We supply drive units to companies that build automated guided vehicles, and they keep asking for a steerable drive wheel that bolts under the chassis as one unit. We need about 600 a year. It carries 1,500 kg and runs on 48 V, with 1.5 kW for driving and 400 W for steering. I want at least 1.3 m/s, and a steady pull of 800 N for 45 minutes at a stretch. Side force in corners reaches 3 kN. It has to turn on the spot fully loaded on dry concrete (take friction as 0.6), at 75°/s or better and at least 120° each way. The vehicle must know the steering angle at switch-on without a homing run, and the travel must end safely even if the software fails. With the power off the wheel must hold 1,500 N at the floor.

The chassis has eight M10 screws on a 227 mm circle, coming down from above, and a flat seat from 190 to 258 mm in diameter. Keep floor to seat under 340 mm with nothing standing above the seat, and let the whole thing turn inside a 500 mm circle. Mass under 55 kg. The customer's cables come down through the middle and need a clear 90 mm opening. It works indoors at up to 40 °C, with dust and splashes, so IP44. The bearings in the drive should last 10,000 hours at rated load. A worn tyre has to be changed under the vehicle, with the unit still bolted on.

We're a machining and gear-cutting shop. Foundry patterns are fine, but this volume won't carry pressure die-casting dies. Two fitters put the units together by hand, so think about the order in which things go in.

## Design

**What the wheel has to do**

x runs along the axle toward the motor, z up from the floor.

- Vertical load: 1,500 kg, taken as 15 kN.
- Turning on the spot: the tyre scrubs at a mean lever of about 22 mm, so 0.6 × 15,000 × 0.022 = 200 N m.
- Pull: 800 N on a 240 mm wheel is 96 N m.
- Speed: 1.3 m/s is 103 rpm. A 3,000 rpm motor allows a ratio of 29 at most.

**Where the motor goes**

The motor with its encoder is 162 mm long.

| Layout | Result at the brief's limits |
|---|---|
| Upright above the tyre | 240 + 162 = 402 mm high; 340 allowed |
| Beside the tyre, outside the gearing | 98 + 162 = 260 mm from the centre; 250 allowed |
| Gearless, inside the rim | 96 / 4.775 = 20 times the chosen motor's rotor volume, 2.3 l; the rim holds 2.1 l |
| On the axle, opposite the gearing | ends at x = 212 mm; fits |

The last one wins. The motor's torque crosses the wheel inside a hollow spindle, to gears and brake on the far side. The wheel turns on the spindle, so its load never passes through the motor.

**Two gear stages inside the wheel**

The 1.5 kW motor gives 4.775 N m. At 91% efficiency, 96 N m needs a ratio of at least 22. We take 72/16 × 80/14 = 25.7, between the two limits.

The first stage has module 1.5 and 66 mm centres. The second is a 14-tooth pinion inside an 80-tooth ring gear of module 2, also at 66 mm, so the output returns to the axle. The ring gear lies in the rim and adds no width.

The pinion overhangs its bearing by 32 mm. At 112 N m the NJ205 roller bearing beside it takes 3.06 kN and the 6004 in the cover 1.28 kN. The 6004 sets the life: (9.95 / 1.275)³ = 475 million turns, or 11,900 h at 667 rpm. The pinion tilts under load, so its flanks are relieved by 0.02 mm at both ends.

**Spindle and wheel bearings**

The spindle is 60 mm outside and 32 mm inside, which clears the 30 mm coupling. At the inner bearing's shoulder, 18 mm from the tread's centre, bending is 15 kN × 18 mm + 3 kN × 120 mm = 630 N m. That gives 32 MPa; the steel yields above 500.

Two 32912 taper roller bearings stand back to back. The more loaded one takes about 9.6 kN: (53 / 9.6)^(10/3) = 300 million turns, over 40,000 h on radial load alone.

**Steering around an open middle**

Gear teeth inside the slewing ring would put a 72 mm pinion in the 128 mm bore and leave 56 mm for cables. So the 90 teeth are on the outside of the fixed ring, and a 22-tooth pinion walks round them.

A 400 W servo (1.27 N m) with a 50:1 reducer gives 1.27 × 204.5 × 0.79 = 205 N m and 88°/s. A right-angle reducer lets the motor lie level under the plate, 202 mm above the floor. Hung upright, reducer and motor would end about 70 mm above it.

Forty 10 mm balls in four-point races carry load and tilt in one row. The worst ball sees (15,000 + 4 × 870 / 0.18) / (40 × sin 45°) = 1.2 kN, where 870 N m is the cornering tilt. That presses the race with about 2,300 MPa; the static limit is 4,200.

**Knowing and limiting the angle**

A second 22-tooth gear drives an absolute encoder. Travel of ±140° turns it through 3.2 revolutions, so the encoder is a multi-turn type. The 0.3 mm of backlash at 135 mm radius is 0.13° of steering.

A ramped target under the fixed ring opens a limit switch at 140° and meets a 10 mm pin at 145°. At 420 N m peak the pin takes 3.4 kN, or 44 MPa in shear.

**Hanging the wheel from the plate**

The gear housing stands on one side of the tyre, but the load acts under the ring's centre. Two arms on the housing reach over the tyre to x = -10 and clear it by about 6 mm. If the seat ended at the case, at x = -42, the vertical load alone would ask 13 kN of each rear M10 screw. With the arms, load and cornering together ask 8 kN.

**Brake**

Six springs of 60 N press a lined rotor on the fast shaft: 2 × 0.33 × 360 × 0.034 = 8 N m. At the floor that is 8 × 25.7 / 0.12 = 1,710 N.

**Materials and processes at 600 a year**

| Pieces | Material | Process and what it asks |
|---|---|---|
| Slewing rings, loading plug | 42CrMo4 | turned; outer ring hobbed; the rings' races hardened and ground |
| Spindle, ring gear | 42CrMo4 | turned; ring gear shaped, as its teeth run out freely, then hardened |
| Gear housing, cover, hub, rim | ductile iron | sand cast and machined; 1.5° draft on housing and cover |
| Input shaft, layshaft, layshaft gear, steering pinion | 16MnCr5 | turned, hobbed, case hardened, ground |
| Feedback gear and shaft, retaining discs, motor shaft, motor flange, brake flange and hub | C45 | turned; feedback gear and brake hub hobbed |
| Main plate, cable guard, switch brackets | S355 | laser cut; plate's seats milled |
| Limit target | S235 | laser cut |
| Brake armature; magnet body | C45; S235 | laser cut and ground; turned |
| Brake sleeves; springs | 11SMnPb30; spring steel | turned; coiled |
| Motor housing, end bell, encoder cover, sensor housing and lid | 6061-T6 | turned; each bearing seat in one chucking with its pilot or stator bore |
| Terminal box; its lid | 6061-T6 | milled; laser cut |
| Tyre | polyurethane rubber, 93 Shore A | poured and cured on the rim |
| Ball spacers | PA6 | injection moulded, 24,000 a year |
| Gaskets; junction board | card, nitrile; FR4 | die cut; etched |

Motors, reducer, encoders, bearings, seals, coupling, switches and connectors are bought.

**Cables**

The vehicle's loop comes down the 110 mm bore, bends over a rubber trim, lies on a steel guard 4 mm above the tyre and is gripped by a clip under the plate. Each motor and encoder cable then plugs into the part it feeds, and no plug fits another's socket. The traction phases draw 39 A, 98 A at peak, through 120 A sockets. The brake and both limit switches share one small terminal box.

**Building it and changing a tyre**

1. Fit spindle, shafts and gears into the housing, then close it with the cover.
2. Slide on the hub, shim its bearings and screw on the motor flange.
3. Build the brake on the cover, then bolt on the plate and the loaded slewing ring.
4. Add rim and tyre, then the steering drive from below, then the bench-tested traction motor.

For a new tyre the plugs are pulled and the steering drive comes out first: four screws, then 20 mm down, a swing outward, and out below with its pinion. The rim's 136 mm opening then slides over the 132 mm motor flange.

**Check against the brief**

| Target | Verdict |
|---|---|
| 600 a year, no die casting | met |
| 48 V, 1.5 kW and 400 W | met |
| 1,500 kg; 3 kN side force | bearings, spindle and plate screws met by calculation; housing casting and tyre to be tested |
| 1.3 m/s | met, 1.47 m/s |
| 800 N for 45 min at 40 °C | 930 N at the tread, from which the tyre's rolling resistance must still be worked out and taken; winding estimated at 125 °C, only 5 °C below where the drive lowers the current, to be calculated and tested |
| Turning on the spot | not shown: 205 N m against 200, without the slewing ring's friction; to be tested |
| 75°/s; 120° each way | met, 88°/s and 140° |
| Angle at switch-on; safe end of travel | angle met; the switches act through the steering drive, so only the pin is free of software: the blow of a full-speed run onto it must be worked out, then tested |
| 1,500 N with power off | met, 1,710 N |
| Under 340 mm, nothing above the seat | met, 305 mm; highest screw 2.5 mm below the seat |
| 500 mm circle | met by the unit, 432 mm; the bends of the plugged-in traction and steering cables to be checked, with angled plugs if they reach outside |
| Under 55 kg | met on an estimate of 46 kg; to be weighed |
| M10 pattern and seat | met |
| 90 mm opening | met, 108 mm at the trim and about 95 mm beside the gear housing just below it; between trim and guard there is only 14 mm of height, so the cables must lie side by side, then fit a 22 mm clip; the buyer must still give their sizes |
| IP44 | to be tested |
| 10,000 h for drive bearings | met by calculation at rated load, 11,900 h; under a constant 3 kN side force the wheel bearings would last only about 5,500 h, so the buyer must confirm that it acts less than 45% of the time |
| Tyre change in place | met, with the steering drive taken out |
| Two fitters, by hand | order given above; bearings and motor rotor need a press; trial build still due |

**Weak spots**

- Continuous steering torque has only 2.5% in hand. A 20-tooth pinion, 3 mm closer in, would give 226 N m and 80°/s; it isn't in the model yet. The 420 N m peak covers breakaway, not a long scrub.
- The overhung pinion depends on its crown. Its tooth contact needs checking under load.
- A full sideways skid (9 kN) would ask about 21 kN of each rear M10, against a preload near 20 kN. The joint would start to open, so cornering speed must be limited. Unless the buyer agrees to that, these screws must become M12.
- The smooth motor has no fan and sheds its heat only through its skin and the flange.

design.py (build123d, millimetres) builds the pieces and their assembly, and ends with product, the parts list, where each made piece names the folder of its shop programs. Its other words: bodies: what moves as one, the first standing still; joins: how the copies of a body hold; joints: a tree, each at 0 in the pose drawn; stops: copies that meet at the end of a range; couples: gears, screws, belts and cables; followers: pushed along until they touch; springs: their two ends; cables: drawn only; order: each copy with the way it comes from, and how far; show: about six seconds of the product at work; stands: false if it is held, hung or bolted down; mounted: what a wall, door or bench holds; part_of: the larger machine; carries: the load of its use; yearly: how many are made in a year; spec: the ratings, loads, sizes and flows of such a product; turn: leaves its place by turning; drives: what moves each axis; tools: tool points with their payload; unit: two parts of one bought reducer or screw. Part 1 of 4:

FILE: design.py
"""Steerable drive wheel for a guided vehicle: 1.5 kW traction, 400 W steering, 48 V, 1,500 kg.

x runs along the axle from the brake to the motor. A piece on the axle has its own z along x and its own y upward.
"""
import math
from functools import cache

from build123d import *


# ---------------------------------------------------------------- fits and threads
SLIP = 0.04  # off a spigot's diameter
JOURNAL = 0.01  # on a shaft's diameter in a ball bearing, k6
ROLLER_JOURNAL = 0.02  # on the layshaft's diameter in its roller bearing, m5
PRESS = 0.04  # between ground faces: a shaft in a gear, a bearing in the wheel
TIGHT = 0.02  # off a hole's diameter round a pressed dowel or outer ring, N7
DOWEL_PLAY, DOWEL_TRAVEL = 0.04, 1  # across and along the slot that takes the second dowel of a pair
SHRINK_FIT = 0.09  # on the stator's diameter; its housing goes on hot
LEAD = 0.5  # lead-in chamfer
FLOAT = 0.2  # end play of a shaft between its bearings
DRAFT, CAST_STOCK = 1.5, 3
PITCH = {3: 0.5, 4: 0.7, 5: 0.8, 6: 1, 8: 1.25, 10: 1.5}
CORE = {3: 2.5, 4: 3.3, 5: 4.2, 6: 5, 8: 6.8, 10: 8.5}
CLEAR = {3: 3.4, 4: 4.5, 5: 5.5, 6: 6.6, 8: 9, 10: 11}
SMALL_THREAD = 7  # depth of the small blind threads
CAP_HEAD = {3: 5.5, 4: 7, 5: 8.5, 6: 10, 8: 13}  # ISO 4762
COUNTERBORE = {4: 7.5, 5: 9.5, 6: 11, 8: 14.5}
SINK = 2.24  # head of an ISO 10642 screw, in diameters
KEYWAY = {5: (3, 2.3), 6: (3.5, 2.8)}  # DIN 6885: depth in shaft and hub
BEARING = {6003: (17, 35, 10), 6004: (20, 42, 12), "NJ205": (25, 52, 15), 6901: (12, 24, 6), 32912: (60, 85, 17)}
CUP_W, CUP_BORE, CUP_ANGLE, CONE_RIBS = 14, 75, 12.5, (66, 72)  # taper roller bearing 32912
NJ_RACE, NJ_RIBS, NJ_RIB_W = 31.5, (34.7, 43.3), 3  # cylindrical roller bearing NJ205: inner raceway, ribs of inner and outer ring
SHAFT_CLIP = {12: (11.5, 1, 3.3, 1.8), 15: (14.3, 1, 3.6, 2.2), 20: (19, 1.2, 4, 2.6)}  # DIN 471: groove, thickness, lug, width
BORE_CLIP = {24: (25.2, 1.2, 4.4, 2.6)}  # DIN 472
CLIP_GROOVE = {1: 1.1, 1.2: 1.3}  # width by thickness
SEAL_W, SEAL_SEAT = 7, 7.5
LIP_BITE, RUBBER_GRIP = 0.3, 0.4  # a lip into its face; on a rubber ring's diameter
FINE_PITCH = 1.5  # of glands and sockets
GLAND_D, GLAND_THREAD, GLAND_H = 12, 8, 22  # M12 x 1.5
PORT_D, PORT_SPOT, SPOT_DEEP, PORT_RING = 10, 16, 1.5, (13.5, 1)  # M10 x 1 for breathers and drain; copper ring DIN 7603
SOCKET_D, SOCKET_FACE, SOCKET_THREAD, SOCKET_BACK, SOCKET_SPOT = 16, 4, 8, 9, (21, 2.2)  # M12 panel sockets, screwed in by M16 x 1.5

# ---------------------------------------------------------------- heights
TYRE_D, TYRE_W, TYRE_EDGE, TYRE_TAPER = 240, 80, 5, 1
AXLE_Z = TYRE_D / 2
TOP_Z = AXLE_Z + 185  # the face that bolts to the vehicle
RING_H, RING_STEP, PLATE_T = 24, 6, 12
OUTER_Z = TOP_Z - RING_H
INNER_Z = OUTER_Z - RING_STEP
PLATE_Z = INNER_Z - PLATE_T

# ---------------------------------------------------------------- slewing ring
STEER_M, RING_TEETH, PINION_TEETH, STEER_BACKLASH = 3, 90, 22, 0.15
STEER_LIMIT, STEER_STOP, STEER_POSE = 140, 145, 6
OUTER_BORE, OUTER_FACE, OUTER_MOUTH, OUTER_MOUTH_H = 182, 258, 190, 3.3
MOUNT_PCD, MOUNT_M, RING_BOLTS = 227, 10, 8  # the vehicle's face: 8 x M10, 12 to 20 deep
INNER_BORE, INNER_D, INNER_PCD, INNER_M = 128, 178, 150, 8
RING_DOWEL, RING_DOWEL_AT = 6, (22.5, 157.5)
RACE_PCD, BALL_D, BALLS, BALL_STEP, RACE_PLAY = 180, 10, 40, 8.94, 0.04
RACE_R = 0.53 * BALL_D  # four arcs, each touched by the ball at 45 degrees
RACE_OFFSET = RACE_R - (BALL_D + RACE_PLAY) / 2
RACE_Z = (RING_H - RING_STEP) / 2  # above the outer ring's underside
SPACER_D, SPACER_L, SPACER_BORE = 9.2, 6, 3
STRIP_W, STRIP_DEEP, STRIP_LIP = 1.5, 2, 4  # lip seal and its groove
PLUG_D, PLUG_AT, PLUG_PIN, PLUG_PIN_R, PLUG_RELIEF = 12, -157.5, 4, 73, 0.1
NIPPLE_AT, NIPPLE_M, GREASE_WAY = -112.5, 6, 3
SWITCH_R, SWITCH_AT = 160.5, 23
LEVER_HINGE, LEVER_L, LEVER_TILT, LEVER_SWING, ROLLER_D, ROLLER_LIFT = (-8.2, 11.5), 25, 7, 6.8, 4.8, 3.6  # V3 roller lever
TARGET_R, TARGET_T, TARGET_SCREW_R, TARGET_SCREW_AT = (104, 146), 5, 120, 10  # it presses each roller in by 2
TARGET_RAMP, TARGET_DROP = 3, 4.5  # degrees and mm: a ramp of 30 degrees at each end
ROLLER_AT = SWITCH_AT - math.degrees(math.atan((LEVER_L - LEVER_HINGE[1]) / TARGET_R[1]))
TARGET_HALF = 180 - STEER_LIMIT - ROLLER_AT + TARGET_RAMP
STOP_D, STOP_R = 10, 122
STOP_AT = 180 - STEER_STOP - TARGET_HALF - math.degrees(math.asin(STOP_D / 2 / STOP_R))

# ---------------------------------------------------------------- main plate and what stands on it
PLATE_R, PLATE_BORE, LOBE_R, LOBE_AT = 153, 110, 48, 49
PLATE_CORNER, PLATE_CORNER_R = (144, 62), 20
PLATE_THREAD = 8  # blind threads in its underside
STEER_CENTRES = STEER_M * (RING_TEETH + PINION_TEETH) / 2
LOBE_BORE, LOBE_PCD, LOBE_FLANGE, LOBE_TURN = 50, 68, 78, 25
DRIVE_BORE, DRIVE_PCD, DRIVE_FLANGE = 74, 86, 96  # the steering drive comes out downward with its pinion on
PAD_Y, PAD_SCREW_X, PAD_DOWEL_X, PAD_DOWEL = 69, (-66, -22), -44, 8  # plate to gear housing
SWITCH_SIZE, SWITCH_HOLE = (15.9, 27.8, 10.3), (5.15, -11.1)  # V3 body and hole pattern
SWITCH_LEAD_U = 23  # where its lead drops over the plate's edge, outward from the switch's middle
BRACKET_T, BRACKET = 3, [(-2, -16), (11, -16), (25, 41), (-14, 28)]
CLAMP_D, CLAMP_ARM, CLAMP_T, CLAMP_W = 4, 10, 1.2, 10
CLAMPS = [(52, 98, 0), (159, 12, 180), (68, 68, -90)]  # place of a switch's lead, and the way to its screw
PINION_W, FEEDBACK_W, GEARS_Z = 16, 9, OUTER_Z + 1
GEAR_BORE, GEAR_HUB_D, PINION_HUB_L, FEEDBACK_HUB_L, PINION_KEY = 20, 32, 14, 5, 25
PINION_Z, PINION_L = GEARS_Z - PINION_HUB_L, PINION_HUB_L + PINION_W
FEEDBACK_Z, FEEDBACK_L = GEARS_Z - FEEDBACK_HUB_L, FEEDBACK_HUB_L + FEEDBACK_W
RETAINER_D, RETAINER_T, GEAR_GRIP = 42, 4, 0.5

# ---------------------------------------------------------------- way of the vehicle's cable loop: down the bore, over the guard, through the saddle
BORE_EDGE, TRIM_ARC, TRIM_T, TRIM_LEG = 1.5, (-84, -29), 2, 7  # rubber trim where the loop bends
GUARD, GUARD_T = [(-40, 8), (-40, -55), (-7, -55), (-7, -72), (44, -72), (44, -44), (69, -19), (69, -9), (52, 8)], 3  # covers the tyre's crown
GUARD_SCREWS, GUARD_SPACER = [(62, -14), (-1, -66), (-34, -49)], (8, 4.3, 16)
GUARD_Z = PLATE_Z - GUARD_SPACER[2] - GUARD_T
SADDLE_AT = (66, -76, -90)  # a rubber-lined P-clip: its place, and the way to its screw
SADDLE_D = 22  # diameter of the cable, pipe or hose that it holds
SADDLE_W = 12  # width of the steel band
SADDLE_T = 0.8  # thickness of the band
SADDLE_LINER = 1.5  # thickness of the rubber under the band
SADDLE_BEND = 1.5  # inner radius of the upper leg's bend
SADDLE_HOLE = 5.3  # screw hole
SADDLE_HX = 16.0  # from the bundle's axis to the screw
SADDLE_END = 22.0  # from the bundle's axis to the legs' end
SADDLE_RUN = 8.41  # straight rubber on the lower leg
SADDLE_ARC = 301  # how far the rubber goes round the loop
SADDLE_WIDE = 14.4  # width over the rubber
SADDLE_FOOT = 2 * SADDLE_T + 0.2

# ---------------------------------------------------------------- angle sensor, from the plate's underside
POT_H, POT_BORE, POT_ROOF, POT_LID_T, POT_LID_PILOT = 31, 58, -6, 3, 2
POT_SEAT, POT_LIP_D, POT_SOCKET_Z = -3.5, 20, -18
FEEDBACK_STUB_D, FEEDBACK_STUB_END, FEEDBACK_NECK_D, FEEDBACK_COLLAR = 8, -20, 15, (24, 1.6)
ENCODER_D, ENCODER_BASE, ENCODER_PCD, ENCODER_HUB = 36, (50, 3), 44, (14, 12)  # both kit encoders
ENCODER_L, ENCODER_LIFT, SET_SCREW_Z = 20, 2, 7

# ---------------------------------------------------------------- steering drive, from the plate's underside
STEER_RATIO = 50
REDUCER_D, REDUCER_FLANGE_T, REDUCER_PILOT_H, REDUCER_DEPTH, REDUCER_DROP = 56, 10, 4, 58, 31
REDUCER_BARREL_D, REDUCER_BARREL, REDUCER_L = 50, 62, 88
SERVO_SQUARE, SERVO_PILOT, SERVO_PCD, SERVO_SHAFT, SERVO_SHAFT_L = 60, 50, 70, 14, 30  # 60 mm servo flange
SERVO_L, SERVO_FLANGE_T, SERVO_CAP_L = 104, 7, 28
SERVO_PORTS, SERVO_PORT_H, SERVO_SOCKET_FACE = [(20, 58), (SOCKET_D, 90)], 2, 18  # thread and place of its power and encoder sockets

# ---------------------------------------------------------------- traction gearing
FIRST_M, INPUT_TEETH, LAY_GEAR_TEETH, FIRST_SHIFT = 1.5, 16, 72, 0.4
SECOND_M, LAY_TEETH, WHEEL_TEETH, SECOND_SHIFT, BACKLASH = 2, 14, 80, 0.55, 0.1
LAY_CROWN = 0.02  # off each flank at both ends of the overhung pinion, which tilts under load; its teeth are drawn straight
LAY_Y = FIRST_M * (INPUT_TEETH + LAY_GEAR_TEETH) / 2
INPUT_PINION_X, LAY_GEAR_X, LAY_PINION_X = (-76, -58), (-75, -59), (-29, -6)
INPUT_SHOULDERS = (21, 24)
LAY_SEAT_D, LAY_HUB_D, LAY_HOLES, LAY_HOLE_D, LAY_HOLE_PCD = 22, 33, 6, 20, 68
STUB_D, STUB_PRESS, CLIP_END = 15, 0.02, 3.5  # keyed shaft ends, m6 in the coupling; shaft beyond a circlip's face
COUPLING_X, COUPLING_D, COUPLING_HUB_L, COUPLING_GAP, SPIDER_T, SPIDER_CORE, JAW_ANGLE = -26, 30, 18.5, 13, 10, 16, 45  # jaw coupling, size 14
INPUT_STUB_X = (COUPLING_X, COUPLING_X + COUPLING_HUB_L)
MOTOR_STUB_X = (INPUT_STUB_X[1] + COUPLING_GAP, INPUT_STUB_X[1] + COUPLING_GAP + COUPLING_HUB_L)

# ---------------------------------------------------------------- gear housing and cover
CASE_X, CASE_FLOOR_X, DISC_X, DISC_LIP_X, DISC_FACE_X = -76.5, -57, -42, -37, -30
V_RING_X, V_RING_BACK_D = DISC_LIP_X + 1, 176  # the V-ring's shoulder, which is also the wall behind the layshaft's seal
CASE_HALF, CASE_TOP, CASE_CORNER_R, CASE_CORNER_Y, CASE_SLOPE, CASE_BOSS_R, CASE_BLEND = 80, PLATE_Z - AXLE_Z, 35, 55, 25, 40, 8
CAVITY_Y, CAVITY_R, CAVITY_BOSS_R, CAST_FILLET = 70, 61, 22, 3  # with air above the gear
DISC_D, DISC_STEP_D, RELIEF_D, RELIEF_DEEP, V_RING_STRETCH = 194, 164, 244, 1.6, 0.6
HORN_Y, HORN_H, HORN_X = 57, 32, -10  # the arms that reach over the tyre
LAY_HOLE, LAY_RELIEF, LAY_RELIEF_DEEP = 27, 44, 0.5
LAY_SEAL_D, LAY_SEAL_W = 32, 4  # keeps the first stage's grease in, behind the open roller bearing; its seat is H8
LAY_SEAL_X = DISC_X + LAY_RELIEF_DEEP
FILLER_AT, DRAIN_X, DRAIN_SPOT = (0, 123), -66, 3  # the first stage takes 50 ml of fluid grease, NLGI 00, through its breather's port
WHEEL_NIPPLE_AT = (70, -15)  # feeds the ring gear and the wheel bearings; old grease leaves under the V-ring's lip
GASKET_T, COVER_T, COVER_RIB_H, COVER_BOSS_H, COVER_BOSS_D, COVER_BOSS_Y = 0.5, 16, 3, 5, 74, 75
COVER_X = CASE_X - GASKET_T
COVER_HALF, COVER_EDGE = CASE_HALF - 1, 2
RIBS, RIB_STEP, RIB_Y, RIB_W, RIB_L = 5, 11, 70, 6, 116
COVER_RECESS, COVER_RECESS_DEEP, COVER_POCKET = (62, 118), 8, (34, 5)
COVER_SCREWS = [(side * x, y) for x, y in ((52, 131), (70.5, 96), (60, 37), (29, -11)) for side in (-1, 1)]
COVER_DOWELS, COVER_DOWEL = [(-71.5, 64), (71.5, 64)], 6
RELEASE_STORE, RELEASE_SINK = [(-25, 135), (25, 135)], 1  # the brake's two release screws, M4 x 25, are kept here

# ---------------------------------------------------------------- spindle and wheel
SPINDLE_PILOT = (BEARING[6004][1], DISC_FACE_X - DISC_X)  # it shares the input bearing's bore, H7, and is its shoulder
SPINDLE_FLANGE, SPINDLE_SHOULDER = (110, 10), (68, 2)  # diameter, length
SPINDLE_BORE, SPINDLE_SEAL, SPINDLE_PCD, SPINDLE_NOTCH = 32, 35, 88, 38  # the notch clears the layshaft's pinion
BEARING_GAP, SHIM = 14, (75, 1)  # taper rollers back to back; shims set their end play to 0 to 0.05
WHEEL_BEARING_X = DISC_FACE_X + SPINDLE_FLANGE[1] + SPINDLE_SHOULDER[1]
CUP_X = (WHEEL_BEARING_X + BEARING[32912][2], WHEEL_BEARING_X + BEARING[32912][2] + BEARING_GAP)  # the cups' backs
SHIM_X = CUP_X[1] + BEARING[32912][2]
HUB_D, HUB_NECK_D, HUB_SHOULDER, HUB_X, HUB_SEAL = 114, 96, 78, (-17, 40), (80, 100, 10)
WEB_D, WEB_X, WEB_PRESS = 172, (-3, 9), 0.08
HUB_BORE = BEARING[32912][1] - PRESS  # P6, as the load goes round the outer rings
RING_GEAR_D, RING_GEAR_W, WHEEL_PINS, WHEEL_PIN = 185, 22, 4, (6, 16)
RING_GEAR_HARD = 1  # depth to which its teeth are hardened
RIM_D, RIM_W, RIM_MOUTH, RIM_BACK_D = 206, 78, (196, 3.5), 190
RIM_BORE, RIM_FILLET = RING_GEAR_D + 2, 4  # the loaded rim stays clear of the ring gear
RIM_PILOT, RIM_FLANGE_T, RIM_PCD, RIM_BOLTS = (136, 6), 12, 154, 8  # its pilot passes over the traction motor

# ---------------------------------------------------------------- motor flange: seats on the spindle's end and shuts in the wheel bearings
NOSE_REACH, NOSE_WALL, NOSE_PCD, NOSE_DOWEL = 4, 8, 48, 4
NOSE_DOWEL_HOLE = NOSE_DOWEL + 0.1  # the journal centres the flange, and the dowel only clocks it
NOSE_X = SHIM_X + SHIM[1] + NOSE_REACH
FLANGE_D, FLANGE_T, FLANGE_PCD, MOTOR_PILOT = 132, 8, 122, (64, 6)

# ---------------------------------------------------------------- traction motor
MOTOR_D, MOTOR_X, BELL_X, BELL_FLANGE_T, BELL_D, BELL_END_X = 112, 50, 120, 8, 90, 159
SHAFT_HOLE, MOTOR_WALL_X = 26, 56
STATOR_D, STATOR_BORE, STATOR_X, STATOR_RIM, WINDING_D, WINDING_L, AIR_GAP = 94, 58, (68, 113), 2, 86, 10, 0.5
STATOR_PIN, STATOR_GROOVE = (5, 12), 3  # keys the stack at any temperature; the end bell shuts it in
SLOTS, POLES, ROTOR_SEAT, ROTOR_COLLAR, SHOULDER_D = 12, 10, 25, (30, 4), 22
BELL_PCD, BELL_PILOT_L, BELL_BORES, BELL_STEP, BELL_WALL_X = 102, BELL_X - STATOR_X[1] - FLOAT, (88, 78), 4.5, 146
WAVE_D, WAVE_BORE, WAVE_T, WAVE_H, WAVES = 34.6, 29, 0.4, 1.7, 3  # wave washer, 3.8 high when free: it preloads the motor's bearings with 60 N
WAVE_SHIM = (BEARING[6003][1] - 0.1, 25, 0.5)  # keeps its crests off the aluminium
BELL_SEAT = BEARING[6003][2] + WAVE_H + WAVE_SHIM[2]
O_RING, O_GROOVE = (91, 1.5), (1.15, 2)
BELL_TURN, VENT_X, VENT_D, VENT_H = 10, 141, 15, 15
PHASE_PCD, PHASE_STEP, PHASE_THREAD, PHASE_FLANGE, PHASE_H, PHASE_PIN = 73, 30, 12, 16, 22, 5.7  # three power sockets beside the encoder cover
PROBE_R, PROBE_HOLE = 21.5, 3  # way of the winding sensor's lead
TAIL_D, TAIL_END_X, TAIL_PILOT, TAIL_FLANGE, TAIL_PCD = 56, 212, (51, 2), (74, 3), 65
TAIL_BORE, TAIL_STEP_X, TAIL_WALL, TAIL_SOCKET_X, SHAFT_END_X = 42, 184, 3, 198, 176

# ---------------------------------------------------------------- brake
BRAKE_X = COVER_X - COVER_T - COVER_BOSS_H
BRAKE_D, BRAKE_PCD, BRAKE_TURN, MAGNET_L, MAGNET_SINK, RELEASE_PCD = 100, 86, 63, 22, 6, 68
BRAKE_FLANGE_D, BRAKE_FLANGE_T, BRAKE_FLANGE_STEP = 106, 8, 2
BRAKE_SEAT_D, BRAKE_PILOT, BRAKE_FLANGE_BORE, BRAKE_FLANGE_PCD, COVER_SEAL = 58, (26, 2), 19, 48, 30
LINING_D, LINING_BORE, LINING_T, ARMATURE_D, ARMATURE_T, ARMATURE_BORE, BRAKE_GAP = 76, 60, 7, 96, 5.8, 32, 0.2
SPLINE_M, SPLINE_TEETH, BRAKE_HUB_L, BRAKE_HUB_X = 1, 28, 14, BRAKE_X - BRAKE_FLANGE_T - 0.5
COIL, COIL_DEEP, MAGNET_RECESS, BRAKE_LEAD_D, BRAKE_LEAD_Z = (43, 61), 16, 6, 6, 10
SLEEVE_D, SLEEVE_BORE, SLEEVE_L = 8, 5.2, LINING_T + ARMATURE_T + BRAKE_GAP
SPRINGS, SPRING_PCD, SPRING_D, SPRING_WIRE, SPRING_POCKET, SPRING_FREE, SPRING_COILS = 6, 80, 7, 1.2, (7.5, 12), 15, 5
DUST_RING_L, DUST_RING_T = 18, 1.2
BLANKING_SINK, BLANKING_THREAD = 1, 7.5  # set screws shut the two release holes

# ---------------------------------------------------------------- terminal box for brake and switches, under the plate: its x along the axle, its y downward
BOX_X, BOX_Y, BOX_SIZE, BOX_WALL, BOX_ROOF, BOX_FLOOR, BOX_CORNER, BOX_INNER_R = -30, 108, (64, 76, 34), 5, 8, 4, 5, 6.5
BOX_SCREWS = [(-12, 16), (12, 16)]  # x and z on the wall that lies against the plate
LID_GASKET_T, LID_SQUEEZE = 1, 0.2
LID_Z = BOX_SIZE[2] + LID_GASKET_T - LID_SQUEEZE
LID_T, LID_SCREWS = 4, [(i * (BOX_SIZE[0] / 2 - BOX_CORNER), j * (BOX_SIZE[1] / 2 - BOX_CORNER)) for i in (-1, 1) for j in (-1, 1)]
BOX_GLANDS, BOX_SOCKET, BOX_PORT_Z = [(1, 0), (1, -20), (-1, 0)], (1, 21), 14  # end and y: left switch, right switch, brake; the vehicle's socket
BOARD_SIZE, BOARD_T, BOARD_LIFT, BOARD_HOLES, BOARD_OUTLET = (30, 50), 1.6, 5, [(-10, -20), (10, -10), (9, 20)], (-9, 15)


# ================================================================ shared features
ABOVE, BELOW = (Align.CENTER, Align.CENTER, Align.MIN), (Align.CENTER, Align.CENTER, Align.MAX)


def polar(r, angle):
    return r * math.cos(math.radians(angle)), r * math.sin(math.radians(angle))


def bolt_circle(pcd, count, start=0):
    return [polar(pcd / 2, start + k * 360 / count) for k in range(count)]


def facing_up(z):
    return Plane.XY.offset(z)


def facing_down(z, points):
    return [Location((x, y, z), (180, 0, 0)) for x, y in points]


def on_rim(r, angle, z):
    """A place on a round face, looking outward."""
    return Location(Plane((*polar(r, angle), z), x_dir=(0, 0, 1), z_dir=(*polar(1, angle), 0)))


def half_section(*corners):
    """Section of a turned piece, from corners (diameter, z) or (diameter, z, chamfer)."""
    at, points = [Vector(c[0] / 2, c[1]) for c in corners], []
    for k, corner in enumerate(corners):
        sides = (at[k - 1], at[(k + 1) % len(at)])
        points += [at[k] + (side - at[k]).normalized() * corner[2] for side in sides] if len(corner) > 2 else [at[k]]
    with BuildSketch(Plane.XZ) as section:
        with BuildLine():
            Polyline(*points, close=True)
        make_face()
    return section.sketch


def tube_section(d, bore, length, edge=0.3):
    return half_section((bore, 0, edge), (d, 0, edge), (d, length, edge), (bore, length, edge))


def hole(d, depth, lead=0):
    Cylinder(d / 2, depth, align=BELOW, mode=Mode.SUBTRACT)
    if lead:
        Cone(d / 2, d / 2 + lead, lead, align=BELOW, mode=Mode.SUBTRACT)


def drill_depth(m, thread):
    return thread + math.ceil(2.5 * PITCH[m])


def blind_thread(m, thread):
    hole(m, thread)
    hole(CORE[m], drill_depth(m, thread))


def counterbored(m, through, deep):
    hole(CLEAR[m], through)
    hole(COUNTERBORE[m], deep)


def countersunk(m, through):
    hole(CLEAR[m], through, lead=(SINK * m - CLEAR[m]) / 2)


def dowel_slot(d, dowels):
    """Sketch of the slot round the second of two dowels. It points at the first, which locates in a round hole."""
    way = Vector(dowels[1]) - Vector(dowels[0])
    with BuildSketch() as slot:
        with Locations(dowels[1]):
            SlotCenterToCenter(DOWEL_TRAVEL, d + DOWEL_PLAY, rotation=math.degrees(math.atan2(way.Y, way.X)))
    return slot.sketch


def shaft_keyway(d, z, width, length):
    """Sketch on the floor of a closed keyway, on the +x side of a shaft."""
    with BuildSketch(Plane.YZ.offset(d / 2 - KEYWAY[width][0])) as slot:
        with Locations((0, z)):
            SlotOverall(length, width, rotation=90)
    return slot.sketch


def hub_keyway(bore, width):
    # drawn with sharp corners; the broach rounds them to DIN 6885, and the bore is stopped off against the case
    Box(bore / 2 + KEYWAY[width][1], width, 200, align=(Align.MIN, Align.CENTER, Align.CENTER), mode=Mode.SUBTRACT)


def shaft_groove(d, z, way=1):
    """Corners of a circlip's groove that begins at z and runs the given way along a shaft."""
    groove, t = SHAFT_CLIP[round(d)][:2]
    return [(d, z), (groove, z), (groove, z + way * CLIP_GROOVE[t]), (d, z + way * CLIP_GROOVE[t])][::way]


def bore_groove(d, z):
    groove, t = BORE_CLIP[round(d)][:2]
    return [(d, z + CLIP_GROOVE[t]), (groove, z + CLIP_GROOVE[t]), (groove, z), (d, z)]


def tip_d(module, teeth, shift=0):
    return module * (teeth + 2 + 2 * shift)


@cache
def teeth_outline(module, teeth, backlash, shift=0, internal=False, z=0):
    """Involute teeth of 20 degrees, the first on +x. internal: the room inside a ring gear."""
    # drawn with sharp roots; the hob's tips round them at 0.38 of the module
    pitch, angle = module * teeth / 2, math.radians(20)
    base, over, under = pitch * math.cos(angle), *((1.25, 1) if internal else (1, 1.25))
    tip, root = pitch + module * (over + shift), pitch - module * (under - shift)
    thick = module * (math.pi / 2 + 2 * shift * math.tan(angle)) + (backlash if internal else -backlash)
    involute = lambda a: math.tan(a) - a
    half = lambda r: math.degrees(thick / 2 / pitch + involute(angle) - involute(math.acos(min(base / r, 1))))
    foot = max(base, root)
    radii = [foot + (tip - foot) * (k / 4) ** 1.5 for k in range(5)]
    edges = []
    for middle in (k * 360 / teeth for k in range(teeth)):
        for side in (-1, 1):
            flank = [Vector(polar(r, middle + side * half(r))) for r in radii]
            edges += [Edge.make_three_point_arc(*flank[:3]), Edge.make_three_point_arc(*flank[2:])] if teeth < 25 else [Edge.make_three_point_arc(*flank[::2])]
            if root < foot:
                edges.append(Edge.make_line(polar(root, middle + side * half(foot)), flank[0]))
        edges.append(Edge.make_three_point_arc(*(polar(tip, middle + side * half(tip)) for side in (-1, 0, 1))))
        edges.append(Edge.make_three_point_arc(*(polar(root, middle + a) for a in (half(foot), 180 / teeth, 360 / teeth - half(foot)))))
    with BuildSketch(facing_up(z)) as outline:
        make_face(edges)
    return outline.sketch


def tooth_gaps(module, teeth, backlash, shift=0, z=0):
    with BuildSketch(facing_up(z)) as gaps:
        Circle(tip_d(module, teeth, shift) / 2 + 1)
        add(teeth_outline(module, teeth, backlash, shift), mode=Mode.SUBTRACT)
    return gaps.sketch


# ================================================================ slewing ring
def race_section(z):
    with BuildSketch(Plane.XZ) as race:
        for k, (u, v) in enumerate(bolt_circle(2 * RACE_OFFSET, 4, 45)):
            with Locations((RACE_PCD / 2 + u, z + v)):
                Circle(RACE_R, mode=Mode.INTERSECT if k else Mode.ADD)
    return race.sketch


TARGET_SCREWS = [polar(TARGET_SCREW_R, 180 + side * TARGET_SCREW_AT) for side in (-1, 1)]
MOUNT_HOLES, RING_SCREWS, RING_DOWELS = bolt_circle(MOUNT_PCD, RING_BOLTS), bolt_circle(INNER_PCD, RING_BOLTS), [polar(INNER_PCD / 2, a) for a in RING_DOWEL_AT]
TARGET_THREAD, RING_DOWEL_DEEP, NIPPLE_THREAD, INNER_SINK = 13, 9, 8, INNER_M + 0.3
SINK_CORNER, RACE_HARD = 0.5, 1.5  # the counterbores lie close behind the hardened race


def make_outer_ring():
    face, tip = RING_H - RING_STEP, tip_d(STEER_M, RING_TEETH)
    groove = OUTER_BORE + 2 * STRIP_DEEP
    with BuildPart() as ring:
        revolve(half_section((OUTER_BORE, 0, 0.3), (tip, 0, LEAD), (tip, face, LEAD), (OUTER_FACE, face), (OUTER_FACE, RING_H, 1), (OUTER_MOUTH, RING_H),
                             (OUTER_BORE, RING_H - OUTER_MOUTH_H), (OUTER_BORE, face + STRIP_W), (groove, face + STRIP_W), (groove, face), (OUTER_BORE, face)), Axis.Z)
        revolve(race_section(RACE_Z), Axis.Z, mode=Mode.SUBTRACT)
        with Locations(facing_up(RING_H)), Locations(*MOUNT_HOLES):
            hole(MOUNT_M, RING_H)
        with Locations(*facing_down(0, TARGET_SCREWS)):
            blind_thread(6, TARGET_THREAD)
        extrude(tooth_gaps(STEER_M, RING_TEETH, STEER_BACKLASH), face, mode=Mode.SUBTRACT)
    return ring.part


def make_inner_ring():
    race, groove = RACE_Z + RING_STEP, INNER_D - 2 * STRIP_DEEP
    with BuildPart() as ring:
        revolve(half_section((INNER_BORE, 0, LEAD), (INNER_D, 0, LEAD), (INNER_D, RING_STEP - STRIP_W), (groove, RING_STEP - STRIP_W), (groove, RING_STEP),
                             (INNER_D, RING_STEP), (INNER_D, RING_H, 0.3), (INNER_BORE, RING_H, 1)), Axis.Z)
        revolve(race_section(race), Axis.Z, mode=Mode.SUBTRACT)
        with Locations(facing_up(RING_H)), Locations(*RING_SCREWS):
            counterbored(INNER_M, RING_H, INNER_SINK)
        floors = ring.edges().filter_by(GeomType.CIRCLE).filter_by_position(Axis.Z, RING_H - INNER_SINK - 0.01, RING_H - INNER_SINK + 0.01)
        fillet([edge for edge in floors if math.isclose(2 * edge.radius, COUNTERBORE[INNER_M])], SINK_CORNER)
        with Locations(*facing_down(0, RING_DOWELS[:1])):
            hole(RING_DOWEL, RING_DOWEL_DEEP)
        extrude(dowel_slot(RING_DOWEL, RING_DOWELS), RING_DOWEL_DEEP, mode=Mode.SUBTRACT)
        with Locations(on_rim(INNER_D / 2, PLUG_AT, race)):  # the balls go in here
            hole(PLUG_D, INNER_D / 4)
        with Locations(*facing_down(0, [polar(PLUG_PIN_R, PLUG_AT)])):
            hole(PLUG_PIN - TIGHT, race)
        with Locations(on_rim(INNER_BORE / 2 - 1, NIPPLE_AT, race) * Rot(180, 0, 0)):
            blind_thread(NIPPLE_M, NIPPLE_THREAD + 1)
            hole(GREASE_WAY, INNER_D / 4)
    return ring.part


PLUG_L = (INNER_D - INNER_BORE) / 2 - 0.3


def make_loading_plug():
    """Its z points outward from the ring's bore, its y along the ring's axis. Its piece of the race is soft, and lies back so that no ball bears on it."""
    with BuildPart() as plug:
        revolve(half_section((0, 0), (PLUG_D - SLIP, 0, LEAD), (PLUG_D - SLIP, PLUG_L, 0.3), (0, PLUG_L)), Axis.Z)
        with Locations((0, 0, -INNER_BORE / 2)):
            Torus(RACE_PCD / 2 - PLUG_RELIEF, (BALL_D + RACE_PLAY) / 2, rotation=(90, 0, 0), mode=Mode.SUBTRACT)
        with Locations(on_rim(PLUG_D / 2, 90, PLUG_PIN_R - INNER_BORE / 2)):
            hole(PLUG_PIN, PLUG_D)
    return plug.part


def make_ball_spacer():
    reach = RACE_PCD / 2 * math.sin(math.radians(BALL_STEP / 2))
    with BuildPart() as spacer:
        with BuildSketch():
            Circle(SPACER_D / 2)
        extrude(amount=SPACER_L / 2, both=True, taper=1)
        with Locations((0, 0, reach), (0, 0, -reach)):
            Sphere((BALL_D + RACE_PLAY) / 2, mode=Mode.SUBTRACT)
        Cylinder(SPACER_BORE / 2, SPACER_L, mode=Mode.SUBTRACT)
    return spacer.part


def make_lip_strip(d, way):
    """Its foot lies in a groove in the face of diameter d; the lip points outward (1) or inward (-1) and rubs on z = 0."""
    foot, lip = d - 2 * way * STRIP_DEEP, d + 2 * way * STRIP_LIP
    with BuildPart() as strip:
        revolve(half_section((foot, 0), (d, 0), (d + way, 0.5), (lip, -LIP_BITE), (lip, 0.5), (d, STRIP_W), (foot, STRIP_W)), Axis.Z)
    return strip.part


def make_limit_target():
    inner, outer = TARGET_R
    with BuildPart() as target:
        with BuildSketch():
            with BuildLine():
                for side in (-1, 1):
                    Polyline(polar(inner, 180 + side * TARGET_HALF), polar(outer - TARGET_DROP, 180 + side * TARGET_HALF), polar(outer, 180 + side * (TARGET_HALF - TARGET_RAMP)))
                for r, half in ((inner, TARGET_HALF), (outer, TARGET_HALF - TARGET_RAMP)):
                    CenterArc((0, 0), r, 180 - half, 2 * half)
            make_face()
        extrude(amount=TARGET_T, dir=(0, 0, 1))
        fillet(target.edges().filter_by(Axis.Z), 2)
        with Locations(*facing_down(0, TARGET_SCREWS)):
            countersunk(6, TARGET_T)
    return target.part


# ================================================================ main plate
LOBES = [polar(STEER_CENTRES, side * LOBE_AT) for side in (-1, 1)]  # angle sensor, steering drive
LOBE_SCREWS = [(LOBES[0][0] + u, LOBES[0][1] + v) for u, v in bolt_circle(LOBE_PCD, 4)]  # all four heads lift out past the ring's teeth
DRIVE_HOLES = bolt_circle(DRIVE_PCD, 4, 45)
DRIVE_SCREWS = [(LOBES[1][0] + u, LOBES[1][1] + v) for u, v in DRIVE_HOLES]
BOX_HOLES = [(BOX_X + x, BOX_Y + z) for x, z in BOX_SCREWS]
PAD_SCREWS = [(x, side * PAD_Y) for x in PAD_SCREW_X for side in (-1, 1)]
PAD_DOWELS = [(PAD_DOWEL_X, side * PAD_Y) for side in (-1, 1)]
STOPS = [polar(STOP_R, side * STOP_AT) for side in (-1, 1)]
CLAMP_SCREWS = [(x + polar(CLAMP_ARM, a)[0], y + polar(CLAMP_ARM, a)[1]) for x, y, a in CLAMPS]
SADDLE_SCREW = tuple(a + b for a, b in zip(SADDLE_AT, polar(SADDLE_HX, SADDLE_AT[2])))


def by_switch(side, u, v):
    """A point u outward and v toward the lobe from the middle of a limit switch."""
    x, y = (a + b for a, b in zip(polar(SWITCH_R + u, SWITCH_AT), polar(v, SWITCH_AT + 90)))
    return x, side * y


SWITCH_HOLES = [(k * SWITCH_HOLE[0], k * SWITCH_HOLE[1]) for k in (-1, 1)]
SWITCH_SCREWS = [by_switch(side, *at) for side in (-1, 1) for at in SWITCH_HOLES]


def belt_round(circles):
    """Outline of straight lines and arcs round circles (centre, radius), listed anticlockwise."""
    ways = [math.degrees(math.atan2(b[1] - a[1], b[0] - a[0]) - math.acos((r - s) / math.dist(a, b))) for (a, r), (b, s) in zip(circles, circles[1:] + circles[:1])]
    on = lambda k, angle: Vector(circles[k % len(circles)][0]) + Vector(polar(circles[k % len(circles)][1], angle))
    with BuildSketch() as outline:
        with BuildLine():
            for k, way in enumerate(ways):
                ThreePointArc(on(k, ways[k - 1]), on(k, ways[k - 1] + (way - ways[k - 1]) % 360 / 2), on(k, way))
                Line(on(k, way), on(k + 1, way))
        make_face()
    return outline.sketch


def plate_outline():
    corners = [((PLATE_CORNER[0], side * PLATE_CORNER[1]), PLATE_CORNER_R) for side in (-1, 1)]
    return belt_round([((0, 0), PLATE_R), (LOBES[0], LOBE_R), *corners, (LOBES[1], LOBE_R)])


def make_main_plate():
    with BuildPart() as plate:
        extrude(plate_outline(), PLATE_T)
        with Locations(facing_up(PLATE_T)):
            with Locations(*RING_SCREWS):
                hole(INNER_M, PLATE_T)
            with Locations(*LOBE_SCREWS, *BOX_HOLES):
                countersunk(5, PLATE_T)
            with Locations(*PAD_SCREWS):
                countersunk(10, PLATE_T)
            for d, places in ((PAD_DOWEL, PAD_DOWELS[:1]), (RING_DOWEL - TIGHT, RING_DOWELS), (STOP_D - TIGHT, STOPS), (3, SWITCH_SCREWS), (5, DRIVE_SCREWS)):
                with Locations(*places):
                    hole(d, PLATE_T)
        extrude(dowel_slot(PAD_DOWEL, PAD_DOWELS), PLATE_T, mode=Mode.SUBTRACT)
        for lobe, d in zip(LOBES, (LOBE_BORE, DRIVE_BORE)):
            with Locations(*facing_down(0, [lobe])):
                hole(d, PLATE_T, LEAD)
        with Locations(*facing_down(0, [(0, 0)])):
            hole(PLATE_BORE, PLATE_T, BORE_EDGE)
        for m, places in ((4, CLAMP_SCREWS + GUARD_SCREWS), (5, [SADDLE_SCREW])):
            with Locations(*facing_down(0, places)):
                blind_thread(m, PLATE_THREAD)
    return plate.part


def make_switch_bracket():
    with BuildPart() as bracket:
        with BuildSketch() as flat:
            Polygon(*BRACKET, align=None)
            fillet(flat.vertices(), 2)
            with Locations(*SWITCH_HOLES):
                Circle(CLEAR[3] / 2, mode=Mode.SUBTRACT)
        extrude(amount=BRACKET_T)
    return bracket.part


def make_limit_switch():
    """Its x points away from the ring, its y toward the lobe."""
    thick = SWITCH_SIZE[2]
    with BuildPart() as switch:
        with BuildSketch():
            RectangleRounded(*SWITCH_SIZE[:2], 1)
            with Locations(*SWITCH_HOLES):
                Circle(1.6, mode=Mode.SUBTRACT)
        extrude(amount=thick)
        with Locations(*((*LEVER_HINGE, z) for z in (1.2, thick - 1.2))):  # ears for the lever's pin
            Box(2, 3, 2.4)
        with Locations((*LEVER_HINGE, thick / 2)):
            Cylinder(0.75, thick - 2, mode=Mode.SUBTRACT)
    return switch.part


def make_switch_lever():
    with BuildPart() as lever:
        with Locations(Location((*LEVER_HINGE, SWITCH_SIZE[2] / 2), (0, 0, -90 - LEVER_TILT))):
            Cylinder(0.7, SWITCH_SIZE[2] - 2.2)
            with Locations((LEVER_L / 2, -0.65)):
                Box(LEVER_L, 0.5, 4.4)
            with Locations(*((LEVER_L, -0.4, z) for z in (-1.95, 1.95))):  # cheeks
                Box(3, ROLLER_LIFT + 0.6, 0.5, align=(Align.CENTER, Align.MAX, Align.CENTER))
            with Locations((LEVER_L, -ROLLER_LIFT)):
                Cylinder(ROLLER_D / 2, 3.2)
                Cylinder(0.8, 5)
    return lever.part


def make_cable_guard():
    with BuildPart() as guard:
        with BuildSketch() as flat:
            Polygon(*GUARD, align=None)
            fillet(flat.vertices(), 4)
        extrude(amount=GUARD_T)
        with Locations(*facing_down(0, GUARD_SCREWS)):
            countersunk(4, GUARD_T)
    return guard.part


def make_edge_trim():
    """Its z is 0 on the plate's underside."""
    with BuildPart() as trim:
        with BuildSketch(Plane.XZ) as section:
            with Locations((PLATE_BORE / 2 - TRIM_T, PLATE_T / 2)):
                Rectangle(TRIM_T + TRIM_LEG, PLATE_T + 2 * TRIM_T, align=(Align.MIN, Align.CENTER))
            fillet(section.vertices().group_by(Axis.X)[0], 2 * TRIM_T)
            with Locations((PLATE_BORE / 2, PLATE_T / 2)):
                Rectangle(TRIM_LEG, PLATE_T - RUBBER_GRIP, align=(Align.MIN, Align.CENTER), mode=Mode.SUBTRACT)
        revolve(axis=Axis.Z, revolution_arc=TRIM_ARC[1] - TRIM_ARC[0])
    return trim.part


# ================================================================ small gears and angle sensor
def small_gear(hub, length):
    tip = tip_d(STEER_M, PINION_TEETH)
    with BuildPart() as gear:
        revolve(half_section((GEAR_BORE, 0, LEAD), (GEAR_HUB_D, 0, LEAD), (GEAR_HUB_D, hub), (tip, hub, LEAD), (tip, length, LEAD), (GEAR_BORE, length, LEAD)), Axis.Z)
        hub_keyway(GEAR_BORE, 6)
        extrude(tooth_gaps(STEER_M, PINION_TEETH, STEER_BACKLASH), length, mode=Mode.SUBTRACT)
    return gear.part


def make_steering_pinion():
    return small_gear(PINION_HUB_L, PINION_L)


def make_feedback_gear():
    return small_gear(FEEDBACK_HUB_L, FEEDBACK_L)


RETAINER_SINK = SINK * 6 - 1  # the screw's head stands 0.5 proud


def make_retaining_disc():
    with BuildPart() as disc:
        revolve(half_section((CLEAR[6], 0), (RETAINER_D, 0, 0.3), (RETAINER_D, RETAINER_T, LEAD), (CLEAR[6], RETAINER_T, (RETAINER_SINK - CLEAR[6]) / 2)), Axis.Z)
    return disc.part


FEEDBACK_SEAT = FEEDBACK_Z - PLATE_Z
FEEDBACK_END, FEEDBACK_KEY, END_THREAD = FEEDBACK_SEAT + FEEDBACK_L - GEAR_GRIP, 10, 11
POT_CLIP_Z = POT_SEAT + 2 * BEARING[6901][2]


def make_feedback_shaft():
    journal, (collar, t), seat = BEARING[6901][0] + JOURNAL, FEEDBACK_COLLAR, GEAR_BORE - SLIP / 2
    with BuildPart() as shaft:
        revolve(half_section((0, FEEDBACK_STUB_END), (FEEDBACK_STUB_D, FEEDBACK_STUB_END, LEAD), (FEEDBACK_STUB_D, POT_SEAT - CLIP_END), (journal, POT_SEAT - CLIP_END, LEAD),
                             *shaft_groove(journal, POT_SEAT, -1), (journal, POT_CLIP_Z), (FEEDBACK_NECK_D, POT_CLIP_Z), (FEEDBACK_NECK_D, FEEDBACK_SEAT - t),
                             (collar, FEEDBACK_SEAT - t, 0.3), (collar, FEEDBACK_SEAT, 0.3), (seat, FEEDBACK_SEAT), (seat, FEEDBACK_END, LEAD), (0, FEEDBACK_END)), Axis.Z)
        extrude(shaft_keyway(GEAR_BORE, (FEEDBACK_SEAT + FEEDBACK_END) / 2, 6, FEEDBACK_KEY), 6, mode=Mode.SUBTRACT)
        with Locations(facing_up(FEEDBACK_END)):
            blind_thread(6, END_THREAD)
    return shaft.part


POT_SCREWS, ENCODER_SCREWS = bolt_circle(LOBE_PCD, 4, -LOBE_TURN), bolt_circle(ENCODER_PCD, 2, 90)
POT_THREAD = 10

def make_sensor_housing():
    bore, neck = BEARING[6901][1], LOBE_BORE - SLIP
    with BuildPart() as housing:
        revolve(half_section((POT_BORE, -POT_H, LEAD), (LOBE_FLANGE, -POT_H, 0.3), (LOBE_FLANGE, 0, LEAD), (neck, 0), (neck, PLATE_T, 1), (bore, PLATE_T, LEAD),
                             *bore_groove(bore, POT_CLIP_Z), (bore, POT_SEAT), (POT_LIP_D, POT_SEAT), (POT_LIP_D, POT_ROOF), (POT_BORE, POT_ROOF)), Axis.Z)
        with Locations(*POT_SCREWS):
            blind_thread(5, POT_THREAD)
        with Locations(*facing_down(-POT_H, POT_SCREWS), *facing_down(POT_ROOF, ENCODER_SCREWS)):
            blind_thread(3, SMALL_THREAD)
        with Locations(on_rim(LOBE_FLANGE / 2, 0, POT_SOCKET_Z)):
            hole(*SOCKET_SPOT)
            hole(SOCKET_D, LOBE_FLANGE / 4)
    return housing.part


def make_sensor_lid():
    with BuildPart() as lid:
        revolve(half_section((0, -POT_LID_T), (LOBE_FLANGE, -POT_LID_T, LEAD), (LOBE_FLANGE, 0), (POT_BORE - SLIP, 0), (POT_BORE - SLIP, POT_LID_PILOT, LEAD), (0, POT_LID_PILOT)), Axis.Z)
        with Locations(*facing_down(-POT_LID_T, POT_SCREWS)):
            countersunk(3, POT_LID_T)
    return lid.part


def make_encoder_body():
    with BuildPart() as body:
        with BuildSketch():
            SlotOverall(ENCODER_BASE[0], ENCODER_D / 3, rotation=90)
        extrude(amount=ENCODER_BASE[1])
        revolve(half_section((0, 0), (ENCODER_D, 0), (ENCODER_D, ENCODER_L, 1), (0, ENCODER_L)), Axis.Z)
        Cylinder((ENCODER_HUB[0] + 1) / 2, ENCODER_HUB[1] + 4, align=ABOVE, mode=Mode.SUBTRACT)
        with Locations(facing_up(ENCODER_BASE[1])), Locations(*ENCODER_SCREWS):
            hole(3.2, ENCODER_BASE[1])
        with Locations(on_rim(ENCODER_D / 2, 0, ENCODER_LIFT + SET_SCREW_Z)):  # for the key of the hub's set screw
            hole(CLEAR[3], ENCODER_D / 2)
    return body.part


SET_SCREW = on_rim(ENCODER_HUB[0] / 2, 0, SET_SCREW_Z)


def make_encoder_hub():
    with BuildPart() as hub:
        revolve(tube_section(ENCODER_HUB[0], FEEDBACK_STUB_D + SLIP / 2, ENCODER_HUB[1]), Axis.Z)
        with Locations(SET_SCREW):
            hole(3, ENCODER_HUB[0] / 2)
    return hub.part


# ================================================================ steering drive, bought: z up the output shaft, the motor toward -y
def along_barrel(distance):
    return Plane((0, -distance, -REDUCER_DROP), x_dir=(1, 0, 0), z_dir=(0, -1, 0))


SERVO_SCREWS = bolt_circle(SERVO_PCD, 4, 45)
PINION_SEAT = PINION_Z - PLATE_Z
PINION_END = PINION_SEAT + PINION_L - GEAR_GRIP
OUTPUT_D, OUTPUT_FOOT, INPUT_D, INPUT_HUB_D, INPUT_BEARING = 28, -48, 20, 30, (34, 54)


def make_reducer_case():
    with BuildPart() as case:
        revolve(half_section((0, -REDUCER_DEPTH), (REDUCER_D - 2, -REDUCER_DEPTH, 10), (REDUCER_D - 2, -REDUCER_FLANGE_T), (DRIVE_FLANGE, -REDUCER_FLANGE_T, LEAD), (DRIVE_FLANGE, 0),
                             (DRIVE_BORE - SLIP, 0), (DRIVE_BORE - SLIP, REDUCER_PILOT_H, LEAD), (0, REDUCER_PILOT_H)), Axis.Z)
        with BuildSketch(along_barrel(0)):
            Circle(REDUCER_BARREL_D / 2)
        extrude(amount=REDUCER_BARREL)
        with Locations(facing_up(REDUCER_PILOT_H)):
            hole(OUTPUT_D + 0.1, REDUCER_PILOT_H - OUTPUT_FOOT + 0.1)
        with Locations(along_barrel(REDUCER_BARREL)):
            hole(INPUT_D + 0.1, REDUCER_BARREL)
        with Locations(along_barrel(INPUT_BEARING[1] + 0.1)):
            hole(INPUT_HUB_D + 0.1, INPUT_BEARING[1] - INPUT_BEARING[0] + 0.2)
        with Locations(*DRIVE_HOLES):
            hole(CLEAR[5], REDUCER_FLANGE_T)
    return case.part


def make_reducer_adapter():
    length = REDUCER_L - REDUCER_BARREL
    with BuildPart() as adapter:
        with BuildSketch(along_barrel(REDUCER_BARREL)):
            Circle(REDUCER_D / 2)
        extrude(amount=length / 2)
        with BuildSketch(along_barrel(REDUCER_L)):
            RectangleRounded(SERVO_SQUARE, SERVO_SQUARE, 5)
        extrude(amount=-length / 2)
        with Locations(along_barrel(REDUCER_L)):
            hole(INPUT_HUB_D + 1, length)
            hole(SERVO_PILOT, 3.5, LEAD)
            with Locations(*SERVO_SCREWS):
                hole(4, length / 2)
    return adapter.part


def make_reducer_output():
    with BuildPart() as shaft:
        revolve(half_section((0, OUTPUT_FOOT), (OUTPUT_D, OUTPUT_FOOT), (OUTPUT_D, PINION_SEAT, LEAD), (GEAR_BORE - SLIP / 2, PINION_SEAT),
                             (GEAR_BORE - SLIP / 2, PINION_END, LEAD), (0, PINION_END)), Axis.Z)
        extrude(shaft_keyway(GEAR_BORE, (PINION_SEAT + PINION_END) / 2, 6, PINION_KEY), 6, mode=Mode.SUBTRACT)
        with Locations(facing_up(PINION_END)):
            blind_thread(6, END_THREAD)
    return shaft.part


def make_reducer_input():
    """Its z is the motor's: 0 at the motor's flange, the shaft toward -z."""
    hub, (first, last) = REDUCER_BARREL - REDUCER_L + 0.1, (z - REDUCER_L for z in INPUT_BEARING)
    with BuildPart() as shaft:
        revolve(half_section((0, OUTPUT_D / 2 + 1 - REDUCER_L), (INPUT_D, OUTPUT_D / 2 + 1 - REDUCER_L, 3),
                             (INPUT_D, first), (INPUT_HUB_D, first), (INPUT_HUB_D, last), (INPUT_D, last), (INPUT_D, hub), (INPUT_HUB_D, hub), (INPUT_HUB_D, -4),
                             (SERVO_SHAFT, -4, LEAD), (SERVO_SHAFT, -SERVO_SHAFT_L - 1), (0, -SERVO_SHAFT_L - 1)), Axis.Z)
        Box(SERVO_SHAFT / 2 + KEYWAY[5][1], 5, -hub - 1, align=(Align.MIN, Align.CENTER, Align.MAX), mode=Mode.SUBTRACT)
    return shaft.part


SERVO_ROTOR, SERVO_KEY_Z = (30, 14, 66), -15
SERVO_OUTLETS = [on_rim(SERVO_SQUARE / 2 + SERVO_PORT_H, 0, z) for _, z in SERVO_PORTS]


def make_steering_motor():
    with BuildPart() as motor:
        with BuildSketch():
            RectangleRounded(SERVO_SQUARE, SERVO_SQUARE, 5)
        extrude(amount=SERVO_L - SERVO_CAP_L)
        with BuildSketch(facing_up(SERVO_L - SERVO_CAP_L)):
            RectangleRounded(SERVO_SQUARE - 2, SERVO_SQUARE - 2, 10)
        extrude(amount=SERVO_CAP_L)
        chamfer(motor.edges().group_by(Axis.Z)[-1], 2)
        with BuildSketch(facing_up(SERVO_FLANGE_T)):  # flutes for the screws
            with PolarLocations(SERVO_PCD / 2 + 5, 4, 45):
                SlotOverall(19, 9)
        extrude(amount=SERVO_L, mode=Mode.SUBTRACT)
        Cylinder((SERVO_PILOT - SLIP) / 2, 3, align=BELOW)
        with Locations(facing_up(SERVO_FLANGE_T)), Locations(*SERVO_SCREWS):
            hole(CLEAR[4], SERVO_FLANGE_T)
        for (port, _), outlet in zip(SERVO_PORTS, SERVO_OUTLETS):
            with Locations(outlet):
                Cylinder(port / 2 + 3, SERVO_PORT_H + 2, align=BELOW)
                hole(port, SOCKET_BACK + 3)
        d, start, end = SERVO_ROTOR
        revolve(half_section((0, -3), (SERVO_SHAFT + 0.1, -3), (SERVO_SHAFT + 0.1, start - 0.1), (d + 1, start - 0.1), (d + 1, end + 0.1),
                             (SERVO_SHAFT + 0.1, end + 0.1), (SERVO_SHAFT + 0.1, end + 21), (0, end + 21)), Axis.Z, mode=Mode.SUBTRACT)
    return motor.part


def make_steering_rotor():
    d, start, end = SERVO_ROTOR
    shaft = SERVO_SHAFT - SLIP / 2
    with BuildPart() as rotor:
        revolve(half_section((0, -SERVO_SHAFT_L), (shaft, -SERVO_SHAFT_L, LEAD), (shaft, start), (d, start), (d, end), (shaft, end), (shaft, end + 20), (0, end + 20)), Axis.Z)
        extrude(shaft_keyway(SERVO_SHAFT, SERVO_KEY_Z, 5, 16), 5, mode=Mode.SUBTRACT)
    return rotor.part


# ================================================================ gear housing and cover
def case_outline(inset=0, top=CASE_TOP):
    """The gear housing seen along the axle: a box with round lower corners, and a boss round the input shaft."""
    half, r = CASE_HALF - inset, CASE_CORNER_R - inset
    centre = Vector(CASE_HALF - CASE_CORNER_R, CASE_CORNER_Y)
    low = centre + Vector(polar(r, CASE_SLOPE - 90))
    with BuildSketch() as outline:
        with BuildLine():
            Polyline((0, low.Y - low.X * math.tan(math.radians(CASE_SLOPE))), low)
            RadiusArc(low, (half, CASE_CORNER_Y), -r)
            Polyline((half, CASE_CORNER_Y), (half, top - inset), (0, top - inset))
            mirror(about=Plane.YZ)
        make_face()
        Circle(CASE_BOSS_R - inset)
        fillet([v for v in outline.vertices() if 0 < v.Y < CASE_BOSS_R / 2 and abs(v.X) > CASE_BOSS_R / 2], CASE_BLEND + inset)
    return outline.sketch


def cavity_outline(inset=0):
    with BuildSketch() as outline:
        Circle(CAVITY_BOSS_R - inset)
        with Locations((0, CAVITY_Y)):
            Circle(CAVITY_R - inset)
        fillet([v for v in outline.vertices() if CAVITY_BOSS_R / 4 < v.Y < CAVITY_BOSS_R], CAST_FILLET + inset)
    return outline.sketch


def case_z(x):
    """The housing's own z: 0 on its parting, the outer face of the disc."""
    return x - DISC_X


CASE_THREAD, SPINDLE_THREAD, PAD_THREAD, DOWEL_DEEP, PAD_DOWEL_DEEP = 14, 15, 21, 11, 11
SPINDLE_SCREWS, RELEASE_THREAD = bolt_circle(SPINDLE_PCD, 6), 11
DRAIN = on_rim(CASE_BOSS_R - DRAIN_SPOT, -90, case_z(DRAIN_X))


def horn_casting():
    """The two arms as they are cast above the parting, blended into the case's back."""
    with BuildPart() as horns:
        with BuildSketch():
            with Locations((-CASE_HALF, CASE_TOP), (CASE_HALF, CASE_TOP)):
                RectangleRounded(2 * (CASE_HALF - HORN_Y), 2 * HORN_H, CAST_FILLET)
        extrude(amount=case_z(HORN_X), taper=DRAFT)
        Cylinder(2 * CASE_TOP, 1, align=BELOW)
        fillet([e for e in horns.edges().group_by(Axis.Z)[2] if e.length < CASE_TOP], CAST_FILLET)
        extrude(case_outline(top=CASE_TOP + CAST_STOCK), case_z(HORN_X), dir=(0, 0, 1), taper=DRAFT, mode=Mode.INTERSECT)
    return horns.part


def toe_section(d, z, r=CAST_FILLET, way=1):
    """Section of the fillet round the foot of a cast boss that rises from z."""
    with BuildSketch(Plane.XZ) as toe:
        Polygon((0, z), (d / 2 + r, z), (d / 2 + r, z + way * r), (0, z + way * r), align=None)
        with Locations((d / 2 + r, z + way * r)):
            Circle(r, mode=Mode.SUBTRACT)
    return toe.sketch


def case_casting(depth, disc_d):
    """The case as it is cast below the parting, blended into the disc."""
    with BuildPart() as case:
        extrude(case_outline(top=CASE_TOP + CAST_STOCK), depth, dir=(0, 0, -1), taper=DRAFT)
    with BuildPart() as blend:
        add(case.part)
        Cylinder(2 * CASE_TOP, 1, align=ABOVE)
        fillet([e for e in blend.edges() if e.bounding_box().size.Z < 1e-3 and abs(e.center().Z) < 1e-3 and e.length < CASE_TOP * 2], CAST_FILLET)
        Cylinder(disc_d / 2, CAST_FILLET + 1, align=BELOW, mode=Mode.INTERSECT)
    return case.part + blend.part
